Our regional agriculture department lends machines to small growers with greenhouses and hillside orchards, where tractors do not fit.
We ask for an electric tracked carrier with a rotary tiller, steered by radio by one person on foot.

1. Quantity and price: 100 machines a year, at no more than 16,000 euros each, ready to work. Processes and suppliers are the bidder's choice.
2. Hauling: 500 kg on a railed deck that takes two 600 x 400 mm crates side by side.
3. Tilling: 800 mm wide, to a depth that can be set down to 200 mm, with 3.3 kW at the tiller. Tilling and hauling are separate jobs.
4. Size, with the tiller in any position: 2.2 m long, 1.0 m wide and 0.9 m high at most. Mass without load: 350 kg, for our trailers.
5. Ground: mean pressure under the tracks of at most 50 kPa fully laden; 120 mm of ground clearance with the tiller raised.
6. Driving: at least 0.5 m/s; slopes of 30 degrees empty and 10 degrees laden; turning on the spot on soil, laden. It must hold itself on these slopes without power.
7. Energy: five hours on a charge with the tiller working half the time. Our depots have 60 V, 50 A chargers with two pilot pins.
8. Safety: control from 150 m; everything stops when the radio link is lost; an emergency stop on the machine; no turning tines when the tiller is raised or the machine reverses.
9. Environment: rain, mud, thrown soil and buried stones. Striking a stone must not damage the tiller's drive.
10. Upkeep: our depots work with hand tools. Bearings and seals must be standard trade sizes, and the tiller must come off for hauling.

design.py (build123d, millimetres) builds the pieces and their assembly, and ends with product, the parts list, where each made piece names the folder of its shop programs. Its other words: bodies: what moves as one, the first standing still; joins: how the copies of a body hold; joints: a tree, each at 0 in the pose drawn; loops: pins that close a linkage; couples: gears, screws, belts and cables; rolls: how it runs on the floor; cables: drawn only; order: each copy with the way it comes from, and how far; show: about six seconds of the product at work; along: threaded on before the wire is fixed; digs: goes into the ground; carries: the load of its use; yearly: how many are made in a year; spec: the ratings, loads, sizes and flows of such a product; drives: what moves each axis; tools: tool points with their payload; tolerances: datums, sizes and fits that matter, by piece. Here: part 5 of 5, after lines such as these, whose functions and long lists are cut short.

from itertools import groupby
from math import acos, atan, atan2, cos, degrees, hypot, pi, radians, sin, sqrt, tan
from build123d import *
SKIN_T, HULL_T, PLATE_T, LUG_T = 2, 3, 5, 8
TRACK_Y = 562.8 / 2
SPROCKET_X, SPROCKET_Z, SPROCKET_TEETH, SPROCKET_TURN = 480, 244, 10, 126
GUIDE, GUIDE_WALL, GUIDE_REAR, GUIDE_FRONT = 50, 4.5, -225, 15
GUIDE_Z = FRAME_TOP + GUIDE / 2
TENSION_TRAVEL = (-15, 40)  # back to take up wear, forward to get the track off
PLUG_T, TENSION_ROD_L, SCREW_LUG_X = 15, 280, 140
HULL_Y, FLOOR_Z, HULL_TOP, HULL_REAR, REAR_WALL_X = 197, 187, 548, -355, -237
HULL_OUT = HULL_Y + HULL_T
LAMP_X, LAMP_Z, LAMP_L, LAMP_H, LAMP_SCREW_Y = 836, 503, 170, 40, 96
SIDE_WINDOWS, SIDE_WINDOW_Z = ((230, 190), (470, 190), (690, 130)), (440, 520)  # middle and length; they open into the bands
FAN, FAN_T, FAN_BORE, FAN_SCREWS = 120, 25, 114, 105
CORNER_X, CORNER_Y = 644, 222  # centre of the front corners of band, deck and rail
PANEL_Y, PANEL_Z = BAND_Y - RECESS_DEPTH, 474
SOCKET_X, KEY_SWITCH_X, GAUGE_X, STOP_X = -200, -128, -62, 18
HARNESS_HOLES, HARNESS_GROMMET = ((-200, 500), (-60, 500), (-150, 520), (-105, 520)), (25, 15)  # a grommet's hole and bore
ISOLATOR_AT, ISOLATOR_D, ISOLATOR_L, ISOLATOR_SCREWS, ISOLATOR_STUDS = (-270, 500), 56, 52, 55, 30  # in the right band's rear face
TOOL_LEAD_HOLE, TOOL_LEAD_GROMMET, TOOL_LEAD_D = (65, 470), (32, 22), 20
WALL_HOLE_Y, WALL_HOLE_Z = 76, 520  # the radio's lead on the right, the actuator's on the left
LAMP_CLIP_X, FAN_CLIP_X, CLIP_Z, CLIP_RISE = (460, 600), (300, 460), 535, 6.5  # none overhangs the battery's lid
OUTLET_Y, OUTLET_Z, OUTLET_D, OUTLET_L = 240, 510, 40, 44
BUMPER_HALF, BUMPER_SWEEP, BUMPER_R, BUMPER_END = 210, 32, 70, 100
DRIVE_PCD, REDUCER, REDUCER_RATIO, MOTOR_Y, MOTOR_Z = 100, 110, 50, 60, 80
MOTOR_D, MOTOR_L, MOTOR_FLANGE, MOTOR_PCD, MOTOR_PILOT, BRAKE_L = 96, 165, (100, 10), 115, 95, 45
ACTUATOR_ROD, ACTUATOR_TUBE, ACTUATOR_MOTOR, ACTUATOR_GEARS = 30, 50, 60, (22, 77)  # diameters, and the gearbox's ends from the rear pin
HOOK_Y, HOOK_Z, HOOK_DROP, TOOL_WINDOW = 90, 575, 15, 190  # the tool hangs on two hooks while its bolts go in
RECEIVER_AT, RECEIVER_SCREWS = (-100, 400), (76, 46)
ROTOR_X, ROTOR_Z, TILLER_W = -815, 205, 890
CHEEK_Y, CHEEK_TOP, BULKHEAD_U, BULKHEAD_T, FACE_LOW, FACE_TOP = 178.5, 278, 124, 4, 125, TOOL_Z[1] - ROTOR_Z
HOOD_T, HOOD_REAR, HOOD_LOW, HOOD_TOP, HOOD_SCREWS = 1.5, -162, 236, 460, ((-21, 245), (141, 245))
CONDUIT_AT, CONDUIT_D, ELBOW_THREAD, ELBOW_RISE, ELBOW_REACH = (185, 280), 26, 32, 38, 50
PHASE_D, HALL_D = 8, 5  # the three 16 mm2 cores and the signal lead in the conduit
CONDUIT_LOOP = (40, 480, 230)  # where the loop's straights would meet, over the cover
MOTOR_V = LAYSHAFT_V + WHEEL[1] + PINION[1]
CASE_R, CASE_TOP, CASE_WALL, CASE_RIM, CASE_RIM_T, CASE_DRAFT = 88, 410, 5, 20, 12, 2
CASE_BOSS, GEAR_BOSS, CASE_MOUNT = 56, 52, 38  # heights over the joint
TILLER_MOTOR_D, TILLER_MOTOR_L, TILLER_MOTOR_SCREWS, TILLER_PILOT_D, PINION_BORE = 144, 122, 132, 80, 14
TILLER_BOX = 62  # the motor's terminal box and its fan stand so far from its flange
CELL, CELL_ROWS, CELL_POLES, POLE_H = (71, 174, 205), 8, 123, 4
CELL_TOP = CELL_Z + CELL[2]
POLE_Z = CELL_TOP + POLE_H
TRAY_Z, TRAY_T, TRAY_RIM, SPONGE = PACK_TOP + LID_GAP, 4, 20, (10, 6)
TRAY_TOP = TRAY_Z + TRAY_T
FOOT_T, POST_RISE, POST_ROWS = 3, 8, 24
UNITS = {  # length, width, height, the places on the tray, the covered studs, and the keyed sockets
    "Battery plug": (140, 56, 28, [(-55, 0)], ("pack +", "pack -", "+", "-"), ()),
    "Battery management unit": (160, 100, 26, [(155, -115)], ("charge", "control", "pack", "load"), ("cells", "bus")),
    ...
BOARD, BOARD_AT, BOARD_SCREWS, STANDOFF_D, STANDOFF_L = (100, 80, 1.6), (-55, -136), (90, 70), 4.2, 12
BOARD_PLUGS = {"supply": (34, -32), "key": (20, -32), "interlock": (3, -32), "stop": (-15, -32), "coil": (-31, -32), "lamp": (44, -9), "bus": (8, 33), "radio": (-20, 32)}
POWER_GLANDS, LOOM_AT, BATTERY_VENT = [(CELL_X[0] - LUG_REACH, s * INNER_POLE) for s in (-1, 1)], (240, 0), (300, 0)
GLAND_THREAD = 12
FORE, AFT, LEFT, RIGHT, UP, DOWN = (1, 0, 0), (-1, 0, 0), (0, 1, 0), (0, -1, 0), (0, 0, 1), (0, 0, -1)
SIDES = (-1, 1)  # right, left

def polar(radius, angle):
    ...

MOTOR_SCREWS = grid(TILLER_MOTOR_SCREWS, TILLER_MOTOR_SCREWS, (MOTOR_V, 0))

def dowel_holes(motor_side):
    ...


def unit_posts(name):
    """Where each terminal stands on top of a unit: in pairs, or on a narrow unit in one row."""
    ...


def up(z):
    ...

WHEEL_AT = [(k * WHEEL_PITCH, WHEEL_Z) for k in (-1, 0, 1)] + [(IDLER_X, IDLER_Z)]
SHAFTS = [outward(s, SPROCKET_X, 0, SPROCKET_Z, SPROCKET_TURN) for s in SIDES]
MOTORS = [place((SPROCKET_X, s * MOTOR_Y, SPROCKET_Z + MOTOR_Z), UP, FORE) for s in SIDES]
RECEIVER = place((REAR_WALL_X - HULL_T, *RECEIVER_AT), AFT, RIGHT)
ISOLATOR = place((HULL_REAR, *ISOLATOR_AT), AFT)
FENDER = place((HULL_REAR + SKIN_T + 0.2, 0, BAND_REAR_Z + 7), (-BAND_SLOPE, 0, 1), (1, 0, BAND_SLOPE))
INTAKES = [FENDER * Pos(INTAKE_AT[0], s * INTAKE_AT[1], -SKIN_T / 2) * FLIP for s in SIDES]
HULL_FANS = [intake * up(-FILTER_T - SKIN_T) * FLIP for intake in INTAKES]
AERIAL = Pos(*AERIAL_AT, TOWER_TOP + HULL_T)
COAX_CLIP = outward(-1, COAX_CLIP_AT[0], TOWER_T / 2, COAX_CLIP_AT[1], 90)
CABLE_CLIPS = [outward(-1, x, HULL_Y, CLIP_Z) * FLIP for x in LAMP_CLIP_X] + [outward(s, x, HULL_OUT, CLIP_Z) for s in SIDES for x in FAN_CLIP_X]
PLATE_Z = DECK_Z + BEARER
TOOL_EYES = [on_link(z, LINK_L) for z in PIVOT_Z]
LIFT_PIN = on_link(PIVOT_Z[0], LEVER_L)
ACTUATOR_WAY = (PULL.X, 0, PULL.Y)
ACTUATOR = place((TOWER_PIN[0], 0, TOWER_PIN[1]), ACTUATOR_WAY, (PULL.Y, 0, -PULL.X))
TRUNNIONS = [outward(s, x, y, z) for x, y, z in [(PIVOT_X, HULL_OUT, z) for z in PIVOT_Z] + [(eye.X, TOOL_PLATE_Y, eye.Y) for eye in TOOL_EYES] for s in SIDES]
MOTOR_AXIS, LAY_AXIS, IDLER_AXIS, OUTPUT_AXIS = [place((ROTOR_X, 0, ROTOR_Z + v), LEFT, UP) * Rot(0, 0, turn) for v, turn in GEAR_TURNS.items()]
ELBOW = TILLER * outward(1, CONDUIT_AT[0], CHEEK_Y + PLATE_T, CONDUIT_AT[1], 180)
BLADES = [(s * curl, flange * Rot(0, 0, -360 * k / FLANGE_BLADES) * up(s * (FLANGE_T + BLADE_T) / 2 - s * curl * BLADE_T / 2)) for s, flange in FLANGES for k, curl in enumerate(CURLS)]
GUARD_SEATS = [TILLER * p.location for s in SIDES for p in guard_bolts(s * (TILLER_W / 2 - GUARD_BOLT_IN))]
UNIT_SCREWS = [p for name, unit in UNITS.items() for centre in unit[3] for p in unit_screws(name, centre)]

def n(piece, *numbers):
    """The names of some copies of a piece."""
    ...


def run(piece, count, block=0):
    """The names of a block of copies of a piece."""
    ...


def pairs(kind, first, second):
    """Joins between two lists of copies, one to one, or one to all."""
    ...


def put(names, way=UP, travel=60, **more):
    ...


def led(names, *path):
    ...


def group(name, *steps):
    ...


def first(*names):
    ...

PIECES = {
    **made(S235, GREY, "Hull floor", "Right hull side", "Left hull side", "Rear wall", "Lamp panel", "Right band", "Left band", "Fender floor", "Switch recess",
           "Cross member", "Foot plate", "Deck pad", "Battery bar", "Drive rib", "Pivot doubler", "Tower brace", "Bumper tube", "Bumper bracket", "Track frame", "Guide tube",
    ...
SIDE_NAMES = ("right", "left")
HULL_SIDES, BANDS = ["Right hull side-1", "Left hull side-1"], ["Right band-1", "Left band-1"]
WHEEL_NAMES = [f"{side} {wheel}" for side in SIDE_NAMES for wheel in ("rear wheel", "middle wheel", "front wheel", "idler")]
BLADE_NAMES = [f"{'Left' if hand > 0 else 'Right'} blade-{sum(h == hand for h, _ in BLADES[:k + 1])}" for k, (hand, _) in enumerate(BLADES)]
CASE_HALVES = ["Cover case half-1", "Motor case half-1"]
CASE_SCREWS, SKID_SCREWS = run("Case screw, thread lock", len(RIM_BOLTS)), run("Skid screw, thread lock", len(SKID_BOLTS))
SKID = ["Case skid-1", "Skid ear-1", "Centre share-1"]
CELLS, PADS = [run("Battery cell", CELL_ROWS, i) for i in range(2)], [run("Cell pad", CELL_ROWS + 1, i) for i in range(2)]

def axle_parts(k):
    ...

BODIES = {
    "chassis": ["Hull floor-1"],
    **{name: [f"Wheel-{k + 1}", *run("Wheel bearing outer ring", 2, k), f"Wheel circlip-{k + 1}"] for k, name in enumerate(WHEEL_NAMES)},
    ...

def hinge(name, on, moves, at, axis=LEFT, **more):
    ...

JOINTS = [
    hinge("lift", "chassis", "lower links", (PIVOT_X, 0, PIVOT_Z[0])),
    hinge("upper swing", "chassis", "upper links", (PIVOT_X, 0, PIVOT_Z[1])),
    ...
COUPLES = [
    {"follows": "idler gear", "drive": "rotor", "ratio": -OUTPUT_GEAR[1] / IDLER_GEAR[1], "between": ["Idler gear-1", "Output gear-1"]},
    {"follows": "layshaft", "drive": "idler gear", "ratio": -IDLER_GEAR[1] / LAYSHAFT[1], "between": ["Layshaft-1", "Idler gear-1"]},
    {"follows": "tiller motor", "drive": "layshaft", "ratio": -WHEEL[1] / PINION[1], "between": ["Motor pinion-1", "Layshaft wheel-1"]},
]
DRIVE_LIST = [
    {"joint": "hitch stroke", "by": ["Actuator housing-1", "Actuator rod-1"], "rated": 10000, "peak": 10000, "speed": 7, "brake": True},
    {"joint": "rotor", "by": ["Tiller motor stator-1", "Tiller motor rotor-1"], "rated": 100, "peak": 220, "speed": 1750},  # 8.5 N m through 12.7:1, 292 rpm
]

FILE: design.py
for i, (s, side) in enumerate(zip(SIDES, SIDE_NAMES)):
    k, y = i + 1, s * TRACK_Y
    BODIES[f"{side} sprocket"] = [f"Sprocket-{k}", f"Drive shaft-{k}", f"Drive key-{k}", f"Seal sleeve-{k}", f"Sprocket washer-{k}", f"Sprocket nut-{k}",
                                  *run("Drive bearing inner ring", 2, i), f"Bearing spacer-{k}", f"Drive shims-{k}", f"Reducer output-{k}"]
    BODIES[f"{side} motor rotor"] = [f"Traction motor rotor-{k}", f"Reducer input-{k}"]
    BODIES[f"{side} tensioner"] = [f"Idler fork-{k}", f"Fork rib-{k}", f"Slider-{k}", f"Slider plug-{k}", f"Tension rod-{k}", *axle_parts(4 * i + 3)]
    BODIES[f"{side} tension nuts"] = run("Tension nut", 2, i)  # they are turned one after the other and jammed on the lug
    JOINTS += [
        hinge(f"{side} track", "chassis", f"{side} sprocket", (SPROCKET_X, y, SPROCKET_Z)),
        hinge(f"{side} motor", "chassis", f"{side} motor rotor", (SPROCKET_X, s * MOTOR_Y, SPROCKET_Z + MOTOR_Z), UP),
        {"name": f"{side} tensioner", "type": "slide", "on": "chassis", "moves": f"{side} tensioner", "at": [GUIDE_REAR, y, GUIDE_Z], "axis": list(FORE)},
        # The idler goes back by its last 15 mm only as the track stretches.
        hinge(f"{side} tension nuts", "chassis", f"{side} tension nuts", (SCREW_LUG_X, y, GUIDE_Z), AFT, range=[travel * 180 for travel in TENSION_TRAVEL], holds_by=[f"Tension nut-{2 * k - 1}", f"Screw lug-{k}"]),
        *[hinge(WHEEL_NAMES[4 * i + j], f"{side} tensioner" if j == 3 else "chassis", WHEEL_NAMES[4 * i + j], (x, y, z)) for j, (x, z) in enumerate(WHEEL_AT)],
    ]
    COUPLES += [
        {"follows": f"{side} motor", "drive": f"{side} track", "ratio": s * REDUCER_RATIO, "between": [f"Reducer input-{k}", f"Reducer output-{k}"], "unit": True},
        *[{"follows": f"{side} tensioner", "drive": f"{side} tension nuts", "ratio": 2 / 360, "between": [f"Tension rod-{k}", nut]} for nut in run("Tension nut", 2, i)],
        *[{"follows": WHEEL_NAMES[4 * i + j], "drive": f"{side} track", "between": [f"Wheel-{4 * i + j + 1}", f"Sprocket-{k}"], "belt": f"Track-{k}"} for j in range(4)],
    ]
    DRIVE_LIST.append({"joint": f"{side} track", "by": [f"Traction motor stator-{k}", f"Traction motor rotor-{k}"], "rated": 220, "peak": 380, "speed": 360, "brake": True})  # 4.8 N m through 50:1, 2.2 km/h

JOINS = [  # welds are MAG fillets: all round on hull, battery case, tubes and lugs; stitched on the guide tubes, the bands and the tread plate, with seam sealer between
    *pairs("weld", ["Hull floor-1"], [*HULL_SIDES, "Rear wall-1", *run("Cross member", 2), *run("Drive rib", 2)]),
    *pairs("press", ["Hull floor-1"], run("Nose guard nut", 4)),  # self-clinching: the sheet flows into the nut's groove
    *pairs("press", run("Fender floor", 2), run("Grille nut", 8)),
    *pairs("weld", run("Fender floor", 2), run("Fan box", 2)),
    *[j for name in ("Rear wall-1", "Lamp panel-1", "Battery bar-1", "Battery bar-2", "Drive rib-1", "Drive rib-2") for j in pairs("weld", [name], HULL_SIDES)],
    *[j for names in (BANDS, run("Fender floor", 2), run("Reducer seat", 2), run("Pivot doubler", 2), run("Tower brace", 2), n("Deck pad", 1, 3, 5, 7, 2, 4, 6, 8)) for j in pairs("weld", HULL_SIDES, names)],
    *pairs("weld", BANDS, run("Fender floor", 2)),
    ["Switch recess-1", "Right band-1", "weld"],
    *pairs("weld", ["Actuator tower-1"], ["Rear wall-1", "Aerial plate-1"]),
    *[j for name in ("Actuator tower-1", "Rear wall-1") for j in pairs("weld", [name], run("Tower brace", 2))],
    *[j for names in (["Rear wall-1"], run("Tower brace", 2)) for j in pairs("weld", names, run("Splash plate", 2))],
    *pairs("weld", n("Cross member", 1, 2, 1, 2), run("Foot plate", 4)),
    *[j for names in (run("Foot plate", 4), run("Frame web", 2), run("Guide tube", 2), run("Guide gusset", 2), run("Screw lug", 2)) for j in pairs("weld", run("Track frame", 2), names)],
    *[j for name in ("Guide gusset", "Guide cap") for j in pairs("weld", run("Guide tube", 2), run(name, 2))],
    *pairs("weld", run("Slider", 2), run("Idler fork", 2)),
    *pairs("weld", run("Idler fork", 2), run("Fork rib", 2)),
    *pairs("weld", run("Slider", 2), run("Slider plug", 2)),
    *pairs("weld", run("Slider plug", 2), run("Tension rod", 2)),
    *pairs("weld", ["Bumper tube-1"], run("Bumper bracket", 2)),
    *pairs("weld", ["Bumper tube-1"], run("Bumper cap", 2)),
    *pairs("weld", ["Deck rim-1"], [*run("Rim cap", 2), *run("Rear tube", 2), *run("Deck bearer", 4), "Tread plate-1"]),
    *pairs("weld", ["Top rail-1"], [*run("Rail cap", 2), *run("Rear tube", 2, 1), "Crate bar-1"]),
    *[j for hoop in ("Deck rim-1", "Top rail-1") for j in pairs("weld", [hoop], [*run("Rear post", 2), *run("Post skin", 2), *run("Post liner", 2)])],
    *pairs("weld", run("Post skin", 2), run("Post liner", 2)),
    *pairs("weld", run("Rear tube", 4), run("Notch side tube", 4)),
    *pairs("weld", run("Notch front tube", 2), run("Notch side tube", 4)),
    *pairs("weld", ["Upstand-1"], [*run("Notch front tube", 2), *run("Rear tube", 4)]),
    *pairs("weld", ["Tread plate-1"], [*run("Deck bearer", 4), "Notch front tube-1"]),
    *pairs("weld", run("Deck bearer", 4), run("Deck sleeve", 8)),
    ["Deck seal-1", "Deck rim-1", "glue"],  # its adhesive back also holds it under the rear and notch tubes
    ["Deck plug-1", "Tread plate-1", "snap"],
    ["Handset-1", "Tread plate-1", "rests"],
    *pairs("press", run("Wheel", 8), run("Wheel bearing outer ring", 16)),
    *pairs("snap", run("Wheel", 8), run("Wheel circlip", 8)),
    *pairs("press", run("Drive shaft", 2), run("Drive bearing inner ring", 4)),
    *pairs("press", run("Bearing housing", 2), run("Drive bearing outer ring", 4)),
    *pairs("press", run("Bearing housing", 2), run("Drive seal", 4)),
    *[j for tube in ("Pivot tube", "Tool tube") for j in pairs("weld", run(tube, 2), run("Link plate", 4))],
    *pairs("weld", ["Pivot tube-1"], run("Lift lever", 2)),
    *pairs("press", ["Pivot tube-1", "Tool tube-1", "Pivot tube-2", "Tool tube-2"], run("Pivot bush", 8)),
    *pairs("weld", ["Face plate-1"], [*run("Tool nut", 4), *run("Tool hook", 2)]),
    *pairs("weld", ["Rotor cover-1"], [*run("Tiller cheek", 2), *run("Bulkhead", 2)]),
    *[j for name in ("Face plate-1", "Bulkhead-1", "Bulkhead-2") for j in pairs("weld", [name], run("Tiller cheek", 2))],
    *pairs("weld", run("Bulkhead", 2), run("Gearbox lug", 2)),
    *pairs("weld", ["Frame tie-1"], ["Bulkhead-2", "Face plate-1", *run("Tiller cheek", 2)]),
    *pairs("glue", run("Window plate", 2), run("Window seal", 2)),
    *pairs("weld", run("Rotor tube", 2), run("Blade flange", 6)),
    *pairs("weld", run("Rotor tube", 2), run("Rotor cap", 2)),
    *pairs("weld", run("Rotor tube", 2), run("Dirt cup", 2)),
    *pairs("weld", SKID[:1], SKID[1:]),
    *pairs("press", ["Motor case half-1"], run("Case dowel", 2)),
    *pairs("press", CASE_HALVES, run("Rotor seal", 2)),
    *pairs("press", CASE_HALVES, run("Rotor bearing cup", 2)),
    *pairs("press", ["Output shaft-1"], run("Rotor bearing cone", 2)),
    ["Layshaft-1", "Layshaft wheel-1", "press"],
    *pairs("press", ["Idler shaft-1", "Layshaft-1"], run("Gear bearing inner ring", 4)),
    ["Aerial clip-1", "Actuator tower-1", "glue"],
    *pairs("weld", ["Battery case-1"], run("Battery end", 2)),
    *pairs("weld", run("Battery end", 2), run("Battery lip", 2)),
    *pairs("glue", ["Battery case-1"], [*run("Battery mat", 2), *n("Cell liner", 1, 3)]),  # mats, liners and pads are self-adhesive
    ["Cell liner-2", CELLS[0][0], "glue"],
    *[j for cells, pads in zip(CELLS, PADS) for side in (pads[:-1], pads[1:]) for j in pairs("glue", cells, side)],
    *pairs("glue", ["Battery mat-2"], run("Battery cell", 2 * CELL_ROWS)),
    *pairs("weld", ["Terminal shield-1"], run("Cell retainer", 2)),  # with hot air
    *pairs("press", ["Electrics tray-1"], run("Standoff", 4)),  # self-clinching
    *pairs("glue", ["Electrics tray-1"], ["Lid seal-1", *run("Retainer strip", 2)]),
    *[["Left hull side-1" if clip.position.Y > 0 else "Right hull side-1", f"Cable clip-{k + 1}", "glue"] for k, clip in enumerate(CABLE_CLIPS)],
    *pairs("snap", ["Right hull side-1"], run("Hull grommet", len(HARNESS_HOLES))),
    ["Lead grommet-1", "Left hull side-1", "snap"],
    ["Lamp lens-1", "Lamp body-1", "glue"],  # the lamp comes whole, with its lens under a screwed bezel
    ["Battery gauge-1", "Switch recess-1", "snap"],
]


def weld_chassis():
    steps = [first("Hull floor-1"), put(run("Nose guard nut", 4), (-1, 0, 1), 10), put("Right hull side-1", RIGHT, 80), put("Left hull side-1", LEFT, 80),
             put("Reducer seat-1", LEFT, 20), put("Reducer seat-2", RIGHT, 20),
             put("Rear wall-1", AFT, 130), put("Lamp panel-1", FORE, 80), put(run("Drive rib", 2), UP, 360), put(run("Battery bar", 2), UP, 130),
             put(run("Pivot doubler", 2), AFT, 110), put("Actuator tower-1", AFT, 130), put(run("Tower brace", 2), UP, 170), put("Aerial plate-1", UP, 20), put(run("Splash plate", 2), AFT, 130), put(run("Cross member", 2), DOWN),
             group("right band", first("Right band-1"), put("Switch recess-1", LEFT))]
    for i, (s, side) in enumerate(zip(SIDES, SIDE_NAMES)):
        k, out = i + 1, (0, s, 0)
        steps += [group(f"{side} fender", first(f"Fender floor-{k}"), put(run("Grille nut", 4, i), way_of(FENDER), 10), put(f"Fan box-{k}", way_of(FENDER), 30)),
                  put(f"@{side} fender", out, 170), put("@right band" if s < 0 else "Left band-1", out, 200), put(run("Foot plate", 2, i), out),
                  group(f"{side} track frame", first(f"Track frame-{k}"), put(f"Frame web-{k}", DOWN, 110), put(f"Guide tube-{k}"), put(f"Guide cap-{k}", FORE, 20), put([f"Guide gusset-{k}", f"Screw lug-{k}"], UP, 80)),
                  put(f"@{side} track frame", out, 150)]
    return steps + [put(run("Deck pad", 8))]


def fit_hitch():
    steps = []
    for i, name in enumerate(("lower links", "upper links")):
        right, left = run("Link plate", 2, i)
        levers = [put("Lift lever-1", RIGHT, 180), put("Lift lever-2", LEFT, 180)] * (i == 0)
        steps += [group(name, first(f"Pivot tube-{i + 1}"), *levers, put(right, RIGHT), put(f"Tool tube-{i + 1}", RIGHT, 330), put(left, LEFT),
                        put(n("Pivot bush", 4 * i + 1, 4 * i + 3), RIGHT, 20), put(n("Pivot bush", 4 * i + 2, 4 * i + 4), LEFT, 20)), put(f"@{name}", AFT, 150)]
    screws = run("Trunnion screw, thread lock", 8) + run("Tool trunnion screw, thread lock", 8)
    trunnions = [[led(f"Trunnion-{k + 1}", way_of(t) * 32, (-80, 0, 0) if k < 2 else (0, 0, 110)), put(screws[2 * k:2 * k + 2], way_of(t), 20)] for k, t in enumerate(TRUNNIONS)]
    return [*steps, *sum(trunnions[:4], []),
            group("actuator", first("Actuator housing-1"), put("Actuator rod-1", ACTUATOR_WAY, 300)), led("@actuator", (-70, 0, 0), (0, 0, 460)),
            put(run("Clevis screw", 2), LEFT, 70), put(run("Clevis nut", 2), RIGHT, 20), put("Tool plate-1", AFT, 80), *sum(trunnions[4:], [])]


def fit_wheel(k, out, way):
    inward, name = Vector(out) * -1, WHEEL_NAMES[k]
    rings = lambda j: [f"Wheel bearing outer ring-{2 * k + j}", f"Wheel bearing inner ring-{2 * k + j}"]
    caps = run("Wheel cap", 2, k)
    return [group(name, first(f"Wheel-{k + 1}"), put(rings(1), out, 40), put(f"Wheel circlip-{k + 1}", out, 25), put(f"Wheel spacer-{k + 1}", inward), put(rings(2), inward, 40),
                  put(caps[0], out, 30), put(caps[1], inward, 30)),
            put(f"@{name}", way, 130), put(f"Wheel axle-{k + 1}", out, 170), put(f"Axle washer-{2 * k + 1}", out, 30), put(f"Axle washer-{2 * k + 2}", inward, 30),
            put(f"Axle nut-{2 * k + 1}", out, 30), put(f"Axle nut-{2 * k + 2}", inward, 30)]


def fit_side(i):
    s, side, k = SIDES[i], SIDE_NAMES[i], i + 1
    out, inward = (0, s, 0), (0, -s, 0)
    cups, cones, seals = [run(name, 2, i) for name in ("Drive bearing outer ring", "Drive bearing inner ring", "Drive seal")]
    return [
        *[step for j in range(3) for step in fit_wheel(4 * i + j, out, DOWN)],
        group(f"{side} tensioner", first(f"Slider-{k}"), put(f"Idler fork-{k}", AFT), put(f"Fork rib-{k}", AFT), put(f"Slider plug-{k}", FORE, 20), put(f"Tension rod-{k}", FORE, 20),
              *fit_wheel(4 * i + 3, out, AFT)),
        put(f"Tension nut-{2 * k - 1}", UP, 50), put(f"@{side} tensioner", AFT, 450),  # the nut is run onto the rod as this comes out of the guide
        put(f"Tension nut-{2 * k}", FORE, 50),
        group(f"{side} reducer", first(f"Reducer case-{k}", f"Reducer output-{k}", f"Reducer input-{k}"),
              put([f"Traction motor stator-{k}", f"Traction motor rotor-{k}", f"Traction brake-{k}"], UP),
              put(run("Traction motor screw, thread lock", 4, i), UP, 220)),
        led(f"@{side} reducer", (0, -s * 2, 0), (0, 0, 400)),
        group(f"{side} shaft", first(f"Drive shaft-{k}"), put(cones[0], out, 140), put(f"Drive key-{k}", way_of(SHAFTS[i], FORE), 15)),
        group(f"{side} bearing housing", first(f"Bearing housing-{k}"), put(cups[0], inward, 40), put(cups[1], out, 40), put(f"@{side} shaft", inward, 150),
              put(f"Bearing spacer-{k}", out, 120), put(f"Drive shims-{k}", out, 100), put(cones[1], out, 100), put(f"Seal sleeve-{k}", out, 80), put(seals[0], inward, 100), put(seals[1], out, 80)),
        put(f"@{side} bearing housing", out, 220), put(run("Housing screw, thread lock", 4, i), out, 30),
        put(f"Sprocket-{k}", out, 80), put(f"Sprocket washer-{k}", out, 30), put(f"Sprocket nut-{k}", out, 30),
        {"put": [f"Track-{k}"], "in_place": "wound"},  # endless: it is levered over the wheels with the idler drawn in
    ]


def fit_electrics():
    tray_screws, rows = len(UNIT_SCREWS), []
    for side, cells, pads in zip(SIDE_NAMES, CELLS, PADS):  # a row is drawn together in a jig, and pushed from it into the case
        stack = [put(name, FORE, 20) for pair in zip(cells, pads[1:]) for name in pair]
        rows.append(group(f"{side} cells", first(pads[0]), *stack, *[put("Cell liner-2", LEFT, 20)] * (side == "right")))
    return [
        *rows, group("shield", first("Terminal shield-1"), put(run("Cell retainer", 2), DOWN, 30)),
        group("battery", first("Battery case-1"), put(run("Battery end", 2), UP, 250), put(run("Battery lip", 2), UP, 20), put("Battery mat-1", DOWN, 20), put("Battery mat-2", UP, 250),
              put(n("Cell liner", 1, 3), UP, 250), put("@right cells", UP, 250), put("@left cells", UP, 250),
              put([*run("Cell busbar", 2 * CELL_ROWS - 2), "Pack fuse-1", *run("Cable lug", 2)], UP, 40), put(run("Terminal screw, thread lock", 4 * CELL_ROWS), UP, 30), put("@shield", UP, 40)),
        put("@battery", UP, 380), put(run("Lid spacer", 6), UP, 130),
        group("tray", first("Electrics tray-1"), put(run("Standoff", 4), DOWN, 15), put(["Lid seal-1", *run("Retainer strip", 2)], DOWN, 15),
              put([*run("Power gland", 2), "Loom gland-1", "Battery vent-1"], UP, 15), put([*run("Power gland nut", 2), "Loom gland nut-1", "Signal gland nut-1"], DOWN, 15),
              put([name for unit, data in UNITS.items() for name in run(unit, len(data[3]))]), put(run("Unit screw, thread lock", tray_screws), UP, 15),
              put("Control board-1"), put(run("Board screw, thread lock", 4), UP, 10)),
        put("@tray", UP, 150), put(run("Tray screw, thread lock", 6), UP, 25),
        put(run("Hull grommet", len(HARNESS_HOLES)), RIGHT, 15), put("Lead grommet-1", LEFT, 15), *[put(f"Cable clip-{k + 1}", way_of(clip), 15) for k, clip in enumerate(CABLE_CLIPS)],
        put(["Isolator body-1", "Isolator knob-1"], AFT), put(run("Isolator screw", 4), AFT, 20), led(run("Isolator nut", 4), (60, 0, 0), (0, 0, 90)),
        put(["Stop button body-1", "Stop button head-1"], RIGHT), put(["Key switch body-1", "Key switch key-1"], RIGHT), put(["Battery gauge-1", "Charging socket-1"], RIGHT),
        put(["Stop button nut-1", "Key switch nut-1"], LEFT, 15), led(["Stop button contacts-1", "Key switch contacts-1"], (0, 10, 0), (0, 0, 110)),
        put(run("Socket screw", 4), RIGHT, 15), put(run("Socket nut", 4), LEFT, 10), put("Tool outlet-1", AFT, 20), put("Tool outlet nut-1", FORE, 15),
        put(["Lamp body-1", "Lamp lens-1"], FORE), put(run("Lamp screw", 2), FORE, 20), put(run("Lamp nut", 2), AFT, 80),
    ]


def way_of(location, axis=UP):
    return Vector(tuple((location * Pos(axis)).position)) - location.position


def build_tiller():
    gear_rings = lambda k: [f"Gear bearing outer ring-{k}", f"Gear bearing inner ring-{k}"]
    rotors = []
    for i, (s, side) in enumerate(zip(SIDES, SIDE_NAMES)):
        out, steps = (0, s, 0), [first(f"Rotor tube-{i + 1}")]
        steps += [put(flange, out, 300) for flange in run("Blade flange", 3, i)] + [put(f"Rotor cap-{i + 1}", out, 20), put(f"Dirt cup-{i + 1}", (0, -s, 0), 20)]
        for j in range(len(BLADES) // 2 * i, len(BLADES) // 2 * (i + 1)):
            away = way_of(BLADES[j][1], (1, 1, 0)) * 160
            steps += [put(BLADE_NAMES[j], away, 120), led(run("Blade bolt", 2, j), (0, s * 28, 0), away), led(run("Blade nut", 2, j), (0, -s * 16, 0), away)]
        rotors += [group(f"{side} rotor", *steps), put(f"@{side} rotor", out, 450), put(f"Rotor bolt-{i + 1}", UP, 65), put(f"Rotor nut-{i + 1}", DOWN, 25)]
    return [
        group("output shaft", first("Output shaft-1"), put("Output key-1", UP, 15), put("Output gear-1", RIGHT, 180), put("Output shims-1", RIGHT, 130),
              put("Rotor bearing cone-1", RIGHT, 130), put("Rotor bearing cone-2", LEFT, 130)),
        group("idler shaft", first("Idler shaft-1"), put("Idler key-1", way_of(IDLER_AXIS, FORE), 15), put("Idler gear-1", RIGHT), put(gear_rings(1), RIGHT, 20), put(gear_rings(2), LEFT, 20)),
        group("upper gears", first("Layshaft-1"), put("Layshaft key-1", DOWN, 15), put("Layshaft wheel-1", LEFT), put(gear_rings(3), RIGHT, 20), put(gear_rings(4), LEFT, 20), put("@idler shaft", DOWN)),
        group("case cover", first("Cover case half-1"), put("Rotor bearing cup-1", LEFT)),
        group("skid", first("Case skid-1"), put("Skid ear-1", RIGHT, 40), put("Centre share-1", (1, 0, -1), 40)),
        group("gearbox", first("Motor case half-1"), put(run("Case dowel", 2), RIGHT, 20), put("Rotor bearing cup-2", RIGHT), put("@output shaft", RIGHT, 200), put("@upper gears", RIGHT, 200),
              put("@case cover", RIGHT, 160), put(CASE_SCREWS, RIGHT, 30), put("@skid", RIGHT, 200), put(SKID_SCREWS, RIGHT, 35),
              put("Rotor seal-1", RIGHT, 110), put("Rotor seal-2", LEFT, 110)),
        group("tiller motor", first("Tiller motor stator-1", "Tiller motor rotor-1"), put("Motor pinion-1", RIGHT, 30),
              put("Pinion washer-1", RIGHT, 10), put("Pinion screw, thread lock-1", RIGHT, 15)),
        *[group(f"{side} window", first(f"Window plate-{k + 1}"), put(f"Window seal-{k + 1}", UP, 10)) for k, side in enumerate(SIDE_NAMES)],
        group("tiller", first("Rotor cover-1"), put(run("Tiller cheek", 2), UP, 120), put("Face plate-1", FORE), put(run("Tool nut", 4), AFT, 15),
              put(run("Bulkhead", 2), UP, 160), put("Frame tie-1"), put(run("Tool hook", 2), UP, 45), put(run("Gearbox lug", 2), UP, 180), put("Conduit elbow-1", LEFT, 20), led("Conduit elbow nut-1", (0, -120, 0), (80, 0, 0)),
              put("Tiller fan-1", AFT, 30), put(run("Tiller fan screw, thread lock", 4), AFT, 35),
              put("@gearbox", DOWN, 420), put(run("Gearbox screw, thread lock", 4), RIGHT, 70), put(["Oil plug-1", "Drain plug-1", "Level plug-1"], RIGHT, 20),
              *[led(f"@{side} window", (0, s * 58, 0), (0, 0, 220)) for s, side in zip(SIDES, SIDE_NAMES)], put(run("Window screw", 4), UP, 20), put(run("Window nut", 4), DOWN, 15),
              led("@tiller motor", (0, 58, 0), (0, 0, 200)), *[led(f"Tiller motor screw, thread lock-{k + 1}", (0, 30, 0), (0.6 * u, 0, 0), (0, 0, 200)) for k, (_, u) in enumerate(MOTOR_SCREWS)],
              *rotors, put("Right side guard-1", RIGHT), put("Left side guard-1", LEFT),
              *[step for k, seat in enumerate(GUARD_SEATS) for step in (put(f"Side guard screw-{k + 1}", way_of(seat), 20), put(f"Side guard nut-{k + 1}", way_of(seat, DOWN), 15))],
              put("Motor hood-1", UP, 240), put(run("Hood screw, thread lock", 2), RIGHT, 12), put(run("Hood screw, thread lock", 2, 1), LEFT, 12)),
        led("@tiller", (0, 0, HOOK_DROP + 1), (-100, 0, 0)), put(run("Tool lock washer", 4), FORE, 90), put(run("Tool bolt", 4), FORE, 110),
    ]


def fit_deck():
    return [
        group("deck", first("Deck rim-1"), put(run("Rim cap", 2), AFT, 10), put(run("Deck bearer", 4)), put(run("Deck sleeve", 8)), put(run("Rear tube", 2)), put(run("Notch side tube", 2)), put("Notch front tube-1"),
              put("Tread plate-1"), put(run("Rear post", 2)), put(run("Post skin", 2)), put(run("Post liner", 2), UP, 100), put("Upstand-1", UP, 100), put("Top rail-1"), put("Crate bar-1"),
              put(run("Rail cap", 2), AFT, 10), put(run("Rear tube", 2, 1)), put(run("Notch side tube", 2, 1)), put("Notch front tube-2"), put("Deck seal-1", DOWN, 20), put("Deck plug-1", UP, 15)),
        put("@deck", UP, 180), put(run("Deck screw, thread lock", 8), UP, 45), put("Handset-1", UP, 140),
    ]


ORDER = [
    *weld_chassis(),
    put("Receiver-1", AFT, 150), put(run("Receiver screw, thread lock", 4), AFT, 15), put("Aerial-1", UP, 20), put("Aerial nut-1", DOWN, 15), put("Aerial clip-1", RIGHT, 15),
    put(["Loom gland-2", "Signal gland-1"], AFT, 130), put(["Loom gland nut-2", "Signal gland nut-2"], FORE, 20),
    led(run("Hull fan", 2), way_of(FENDER) * 10, (-120, 0, 0), (0, 0, 120)), put(run("Hull fan screw", 8), way_of(INTAKES[0]), 60), put(run("Hull fan nut", 8), way_of(FENDER), 15),
    *[put(names, way_of(INTAKES[0]), 30) for names in (run("Filter mat", 2), run("Intake grille", 2), run("Grille screw, thread lock", 8))],
    *fit_hitch(), *fit_side(0), *fit_side(1), *fit_electrics(),
    put("Nose guard-1", (1, 0, -1), 30), put(run("Nose guard screw, thread lock", 4), (1, 0, -1), 12),
    group("bumper", first("Bumper tube-1"), {"put": run("Bumper bracket", 2), "along": "Bumper tube-1"}, *[put(f"Bumper cap-{k + 1}", polar(1, s * (90 + BUMPER_SWEEP)), 20) for k, s in enumerate(SIDES)]),
    put("@bumper", FORE, 100), put(run("Bumper screw", 3), RIGHT, 22), put(run("Bumper screw", 3, 1), LEFT, 22),
    *[led(run("Bumper nut", 3, i), (0, -s * 15, 0), (-80, 0, 0), (0, 0, 80)) for i, s in enumerate(SIDES)],
    *build_tiller(), *fit_deck(),
]

RED, BLACK, SHEATH, POWER = "red rubber", "black rubber", "grey rubber", "orange rubber"
POWER_Z, SIGNAL_Z = 540, 550  # the levels at which the leads cross the tray


def stations(d, corners):
    """Points and directions along straight runs that meet in bends of 3.5 diameters."""
    points, radius = [Vector(c) for c in corners], 3.5 * d
    ways = [(b - a).normalized() for a, b in zip(points, points[1:])]
    found = [(points[0], ways[0])]
    for p, a, b in zip(points[1:], ways, ways[1:]):
        half = radians(a.get_angle(b)) / 2
        found += [(p - a * radius * tan(half), a), (p + (b - a).normalized() * radius * (1 / cos(half) - 1), (a + b).normalized()), (p + b * radius * tan(half), b)]
    return found + [(points[-1], ways[-1])]


def cable(d, finish, *legs):
    """Each leg is a body and the stations that it carries."""
    return {"d": d, "finish": finish, "through": [[body, list(Vector(p)), list(Vector(way).normalized())] for body, found in legs for p, way in found]}


def lead(d, finish, *corners):
    return cable(d, finish, ("chassis", stations(d, corners)))


def over(point, z):
    return Vector(point.X, point.Y, z)

def link(d, finish, a, b, z=SIGNAL_Z):
    """From one terminal up, across and down to another."""
    return lead(d, finish, a, over(a, z), over(b, z), b)


def post(name, terminal, copy=0):
    return Vector(*UNITS[name][3][copy], TRAY_TOP + UNITS[name][2] + POST_RISE) + Vector(unit_posts(name)[terminal])


def plug(name):
    return Vector(*BOARD_AT, TRAY_Z + STANDOFF_L + BOARD[2]) + Vector(BOARD_PLUGS[name])


def from_panel(d, finish, x, depth, hole, shift, end, reach=40):
    """From the back of a panel fitting through a grommet in the hull's side to a terminal."""
    gate = Vector(hole[0] + shift[0], -HULL_OUT, hole[1] + shift[1])
    inside = gate + Vector(0, reach, 0)
    return lead(d, finish, (x, depth - PANEL_Y, PANEL_Z), (x, depth + 20 - PANEL_Y, PANEL_Z), gate - Vector(0, 22, 0), inside, over(inside, SIGNAL_Z), over(end, SIGNAL_Z), end)


def through_wall(start, y):
    """From a terminal on the tray to a gland in the rear wall."""
    return [start, over(start, WALL_HOLE_Z), (REAR_WALL_X + 45, y, WALL_HOLE_Z)]


def to_lamp():
    """From the board forward through the clips inside the right hull side."""
    start, y = plug("lamp"), CLIP_RISE - HULL_Y
    return lead(5, SHEATH, start, over(start, CLIP_Z), (LAMP_CLIP_X[0] - 45, y, CLIP_Z), (LAMP_CLIP_X[1] + 45, y, CLIP_Z), (CORNER_X + 100, 0, LAMP_Z), (LAMP_X - 8, 0, LAMP_Z))


def to_fan(side, fan):
    """From the distribution block through the rear side window, and through the clips outside the hull's side."""
    start, end = post("Distribution block", "fans") + Vector(0, 3 * side, 0), (fan * Pos(-FAN / 2, 0, FAN_T / 2)).position
    gate, y = Vector(SIDE_WINDOWS[0][0], side * HULL_OUT, SIDE_WINDOW_Z[1] - 12), side * (HULL_OUT + CLIP_RISE)
    return lead(4, SHEATH, start, over(start, gate.Z), gate - Vector(0, side * 25, 0), gate + Vector(0, side * 25, 0), (FAN_CLIP_X[0] - 30, y, CLIP_Z), (FAN_CLIP_X[1] + 30, y, CLIP_Z), end - Vector(25, 0, 0), end)


def from_isolator(stud, hole, end, z):
    """From a stud along the right band, and through a grommet in the hull's side to a terminal."""
    start, (x, level) = (ISOLATOR * Pos(stud * ISOLATOR_STUDS / 2, 0, -ISOLATOR_L)).position, hole
    return lead(12, RED, start, start + Vector(20, 0, 0), (x - 60, start.Y, level), (x, start.Y, level), (x, 60 - HULL_OUT, level), over(end, z), end)


def tiller_cables():
    """The conduit is held only at its two ends. Its 635 mm loop lies over the cover, and opens as the hitch goes down, where 510 mm are needed."""
    at = lambda u, y, v: Vector(ROTOR_X + u, y, ROTOR_Z + v)
    (loop_u, _, loop_v), (hole_u, hole_v) = CONDUIT_LOOP, CONDUIT_AT
    start, mouth = Vector(HULL_REAR - OUTLET_L, OUTLET_Y, OUTLET_Z), (ELBOW * Pos(ELBOW_REACH, 0, ELBOW_RISE)).position
    loop = stations(CONDUIT_D, [start, at(*CONDUIT_LOOP), at(loop_u, mouth.Y, hole_v), mouth])[1:]
    box_u, box_y, fan_u = TILLER_MOTOR_D / 2 + 2, CASE_BOSS + TILLER_BOX, -BULKHEAD_U - BULKHEAD_T - FAN_T / 2
    core = lambda out, v: [mouth + Vector(0, out, v), at(hole_u + out, mouth.Y + out, hole_v + v), at(hole_u + out, CHEEK_Y - 30 - out, hole_v + v), at(box_u + 14, box_y - 10 - out, MOTOR_V + v)]
    phases = [cable(PHASE_D, POWER, ("tiller", stations(PHASE_D, core(0, k * (PHASE_D + 0.2))))) for k in (-1, 0, 1)]
    fan = [at(box_u, box_y, MOTOR_V + 28), at(box_u, box_y, HOOD_TOP - 35), at(fan_u, box_y, HOOD_TOP - 35), at(fan_u, box_y, MOTOR_V + FAN / 2)]
    return [cable(CONDUIT_D, SHEATH, ("chassis", [(start, AFT)]), ("tiller", loop)), *phases,
            cable(HALL_D, SHEATH, ("tiller", stations(2 * HALL_D, core(HALL_D + 2, 0)))), cable(4, SHEATH, ("tiller", stations(4, fan)))]


def cables():
    bms, block, traction, relay, driver = "Battery management unit", "Distribution block", "Traction controller", "Charge relay", "Actuator driver"
    plus, minus = [Vector(x, y, POLE_Z + 14) for x, y in POWER_GLANDS]
    socket_in, clip = (ACTUATOR * Pos(0, ACTUATOR_MOTOR / 2 + 3, sum(ACTUATOR_GEARS) / 2)).position, (COAX_CLIP * up(CLIP_RISE)).position
    coax, foot = (RECEIVER * Pos(22, 44, 14)).position, (AERIAL * up(-GLAND_THREAD)).position
    radio_y, (tool_x, tool_z) = RECEIVER_AT[0] + 15, TOOL_LEAD_HOLE
    found = [
        link(12, RED, plus, post("Battery plug", "pack +"), POWER_Z - 26),
        link(12, BLACK, minus, post("Battery plug", "pack -"), POWER_Z - 26),
        link(12, RED, post("Battery plug", "+"), post("Main fuse", "in"), POWER_Z - 13),
        from_isolator(1, HARNESS_HOLES[2], post("Main fuse", "out"), HARNESS_HOLES[2][1]),
        from_isolator(-1, HARNESS_HOLES[3], post("Contactor", "in"), SIGNAL_Z),
        link(12, RED, post("Contactor", "out"), post(block, "+"), POWER_Z),
        link(12, BLACK, post("Battery plug", "-"), post(bms, "pack"), POWER_Z - 26),
        link(12, BLACK, post(bms, "load"), post(block, "-"), POWER_Z - 13),
        link(9, SHEATH, Vector(*LOOM_AT, CELL_TOP), post(bms, "cells"), POWER_Z - 36),
        link(10, RED, post(block, "tiller +"), post("Tiller controller", "+"), POWER_Z),
        link(10, BLACK, post(block, "tiller -"), post("Tiller controller", "-"), POWER_Z),
        link(6, RED, post("Contactor", "in"), post("Branch fuses", "in"), POWER_Z - 2),
        link(6, RED, post("Branch fuses", "charge"), post(relay, "pack"), POWER_Z - 26),
        link(4, RED, post("Branch fuses", "control"), post("Control converter", "+")),
        link(4, BLACK, post(bms, "control"), post("Control converter", "-"), POWER_Z - 6),
        link(5, SHEATH, post("Control converter", "12 V"), plug("supply"), POWER_Z - 20),
        link(4, RED, post(block, "hitch +"), post("Hitch converter", "+"), POWER_Z - 24),
        link(4, BLACK, post(block, "hitch -"), post("Hitch converter", "-"), POWER_Z - 24),
        link(8, SHEATH, post("Hitch converter", "24 V"), post(driver, "24 V"), POWER_Z - 30),
        link(4, SHEATH, plug("coil"), post("Contactor", "coil"), POWER_Z - 15),
        link(4, SHEATH, plug("interlock"), post(relay, "interlock"), POWER_Z - 46),
        link(4, SHEATH, plug("bus"), post(driver, "bus in")),
        link(4, SHEATH, post(driver, "bus out"), post("Tiller controller", "bus in")),
        link(4, SHEATH, post("Tiller controller", "bus out"), post(traction, "bus in", 1)),
        link(4, SHEATH, post(traction, "bus out", 1), post(traction, "bus in"), POWER_Z - 30),
        link(4, SHEATH, post(traction, "bus out"), post(bms, "bus"), POWER_Z - 36),
        from_panel(5, SHEATH, STOP_X, 47, HARNESS_HOLES[1], (4, -2), plug("stop"), 75),
        from_panel(5, SHEATH, KEY_SWITCH_X, 47, HARNESS_HOLES[1], (-4, -2), plug("key"), 65),
        from_panel(3, SHEATH, KEY_SWITCH_X + 6, 47, HARNESS_HOLES[1], (-4.5, 3), post("Control converter", "key")),
        from_panel(4, SHEATH, GAUGE_X, 22, HARNESS_HOLES[1], (0, 4), post(block, "gauge")),
        from_panel(6, RED, SOCKET_X + 8, 30, HARNESS_HOLES[0], (3.5, -1), post(relay, "socket"), 30),
        from_panel(6, BLACK, SOCKET_X - 8, 30, HARNESS_HOLES[0], (-3.5, -1), post(bms, "charge"), 50),
        from_panel(4, SHEATH, SOCKET_X, 30, HARNESS_HOLES[0], (0, 4.5), post(relay, "pilot"), 20),
        to_lamp(),
        *[to_fan(s, fan) for s, fan in zip(SIDES, HULL_FANS)],
        lead(4, SHEATH, *through_wall(plug("radio"), -WALL_HOLE_Y), (REAR_WALL_X - 39, -WALL_HOLE_Y, WALL_HOLE_Z), (REAR_WALL_X - 39, -WALL_HOLE_Y, 490),
             (REAR_WALL_X - 15, radio_y, 462), (REAR_WALL_X - 15, radio_y, RECEIVER_AT[1] + 30)),
        lead(3, BLACK, coax, over(coax, 490), (coax.X, -60, 500), (clip.X - 6, clip.Y, 525), over(clip, clip.Z - 20), over(clip, clip.Z + 40), over(foot, 670), foot),
        cable(10, SHEATH, ("chassis", stations(10, [*through_wall(post(driver, "actuator"), WALL_HOLE_Y), (REAR_WALL_X - 45, WALL_HOLE_Y, WALL_HOLE_Z)])),
              ("actuator", stations(10, [(socket_in.X, WALL_HOLE_Y, socket_in.Z - 40), (socket_in.X, WALL_HOLE_Y, socket_in.Z), socket_in]))),
        lead(TOOL_LEAD_D, POWER, (tool_x, 170, tool_z), (tool_x, 285, tool_z), (-120, 285, tool_z), (-260, OUTLET_Y, OUTLET_Z), (HULL_REAR + 14, OUTLET_Y, OUTLET_Z)),
        *tiller_cables(),
    ]
    for i, (s, side, motor) in enumerate(zip(SIDES, SIDE_NAMES, MOTORS)):
        phases, box = post(traction, "motor", i), (motor * Pos(MOTOR_D / 2 + 17, s * 18, MOTOR_L - 39)).position
        beside_box = box + Vector(0, s * 57, 0)
        found += [link(6, RED, post(block, f"{side} +"), post(traction, "+", i), POWER_Z - 20), link(6, BLACK, post(block, f"{side} -"), post(traction, "-", i), POWER_Z - 6),
                  lead(14, POWER, phases, over(phases, SIGNAL_Z), over(beside_box, SIGNAL_Z), beside_box, box),
                  link(4, SHEATH, post(traction, "brake", i), (motor * up(MOTOR_L + BRAKE_L)).position)]
    return found


product = {
    "name": "Electric tracked agricultural carrier robot with rotary tiller",
    "yearly": 100,
    "pieces": PIECES,
    "bodies": BODIES,
    "joins": JOINS,
    "joints": JOINTS,
    "loops": [
        {"between": ["upper links", "tiller"], "at": [TOOL_EYES[1].X, 0, TOOL_EYES[1].Y], "axis": list(LEFT)},
        {"between": ["actuator rod", "lower links"], "at": [LIFT_PIN.X, 0, LIFT_PIN.Y], "axis": list(LEFT)},
    ],
    "couples": COUPLES,
    "drives": DRIVE_LIST,
    "tools": [{"on": "Tread plate-1", "at": [230, 0, PLATE_Z + SKIN_T], "payload_kg": 500}],
    "carries": [{"on": ["Tread plate-1"], "newtons": 4900}],
    "rolls": {"along": list(FORE), "wheels": [[WHEEL_NAMES[k], f"Wheel-{k + 1}"] for k in (1, 5)], "driven_by": WHEEL_NAMES[1]},
    "digs": [*BODIES["rotor"], *SKID, *SKID_SCREWS, *CASE_HALVES, *CASE_SCREWS, "Case dowel-1", "Drain plug-1", "Right side guard-1", "Left side guard-1"],
    # Rails
    #   60 V pack: 16 cells in series, 250 Ah, with a 400 A fuse between the rows; battery plug, 275 A fuse, isolator, minus through the management unit; 35 mm2 silicone; insulated from the hull.
    #   The isolator, worked and padlocked from outside, leaves only the battery plug and the main fuse live, both covered. It is opened before work on the tines or under the deck.
    #   Behind the isolator and ahead of the contactor, on the branch fuses: the charge relay (60 A, 10 mm2) and the control converter (3 A). Both return to ports of their own on the management unit.
    #   60 V drives: behind the contactor, 125 A rated and 255 A peak. Each has its fused way on the distribution block: tiller controller 160 A (150 A peak, 25 mm2),
    #     each traction controller 60 A (50 A peak, 6 mm2), hitch converter 10 A, gauge 2 A, hull fans 2 A.
    #   24 V hitch: hitch converter, 15 A; 2 x 2.5 mm2 to the actuator driver (11 A at the actuator's full force).
    #   12 V control: control converter, 5 A, turned on by one pole of the key switch; 2 x 1 mm2 to the control board (3 A).
    # Loads and sensors
    #   Traction motors and their Hall encoders: traction controllers, 3 x 6 mm2 and 5 signal cores. Brakes: the same controllers' brake outputs, 2 x 0.75 mm2.
    #   Tiller motor, its Hall encoder and its fan: tiller controller, 3 x 16 mm2 and 8 signal cores to the tool outlet, then in the conduit.
    #   Hitch actuator, its end switches and potentiometer: actuator driver, 2 x 2.5 mm2 and 5 signal cores through the rear wall.
    #     The board lets the rotor run only while this potentiometer has the tines in or near the soil, and stops it on lifting and on reversing.
    #   Stop chain, on the control board: the key switch's other pole, the charge relay's break contact and both channels of the stop button lie in series with the contactor's coil.
    #     When it opens, the controllers ramp the drives down; after 0.5 s the contactor cuts all four, and the brakes close on a standing machine.
    #   Charging socket: dead until the charger's pilot pins close the charge relay, which also opens the stop chain.
    #   Lamp: the board's lamp output. Receiver: the board's radio input, and a coaxial lead to the aerial. Cell taps and thermistors: one loom to the management unit.
    #   CAN runs from the board through the actuator driver, the tiller controller and the traction controllers to the management unit.
    "cables": cables(),
    "order": ORDER,
    "tolerances": {name: {"general": "ISO 2768-mK", "features": [{"at": [v, u, CASE_RIM_T / 2], "position": 0.04} for v, u in dowel_holes(motor_side)]}
                   for name, motor_side in (("Cover case half", False), ("Motor case half", True))},
    "show": [
        {"move": {"right track": 144, "left track": 144}, "seconds": 1},
        {"move": {"right track": 288, "left track": 288, "rotor": 1080, "hitch stroke": 75}, "seconds": 1.5},
        {"move": {"right track": 720, "left track": 720, "rotor": 3600}, "seconds": 2, "steady": True},
        {"move": {"right track": 792, "left track": 792, "rotor": 4320, "hitch stroke": 0}, "seconds": 1},
        {"move": {"right track": 864, "left track": 1008, "hitch stroke": -45}, "seconds": 1},
    ],
    "spec": {"size": [None, 890, 715], "grams": 350000, "volts": 60, "watts": 3300, "use": "vehicle, outdoor"},
}
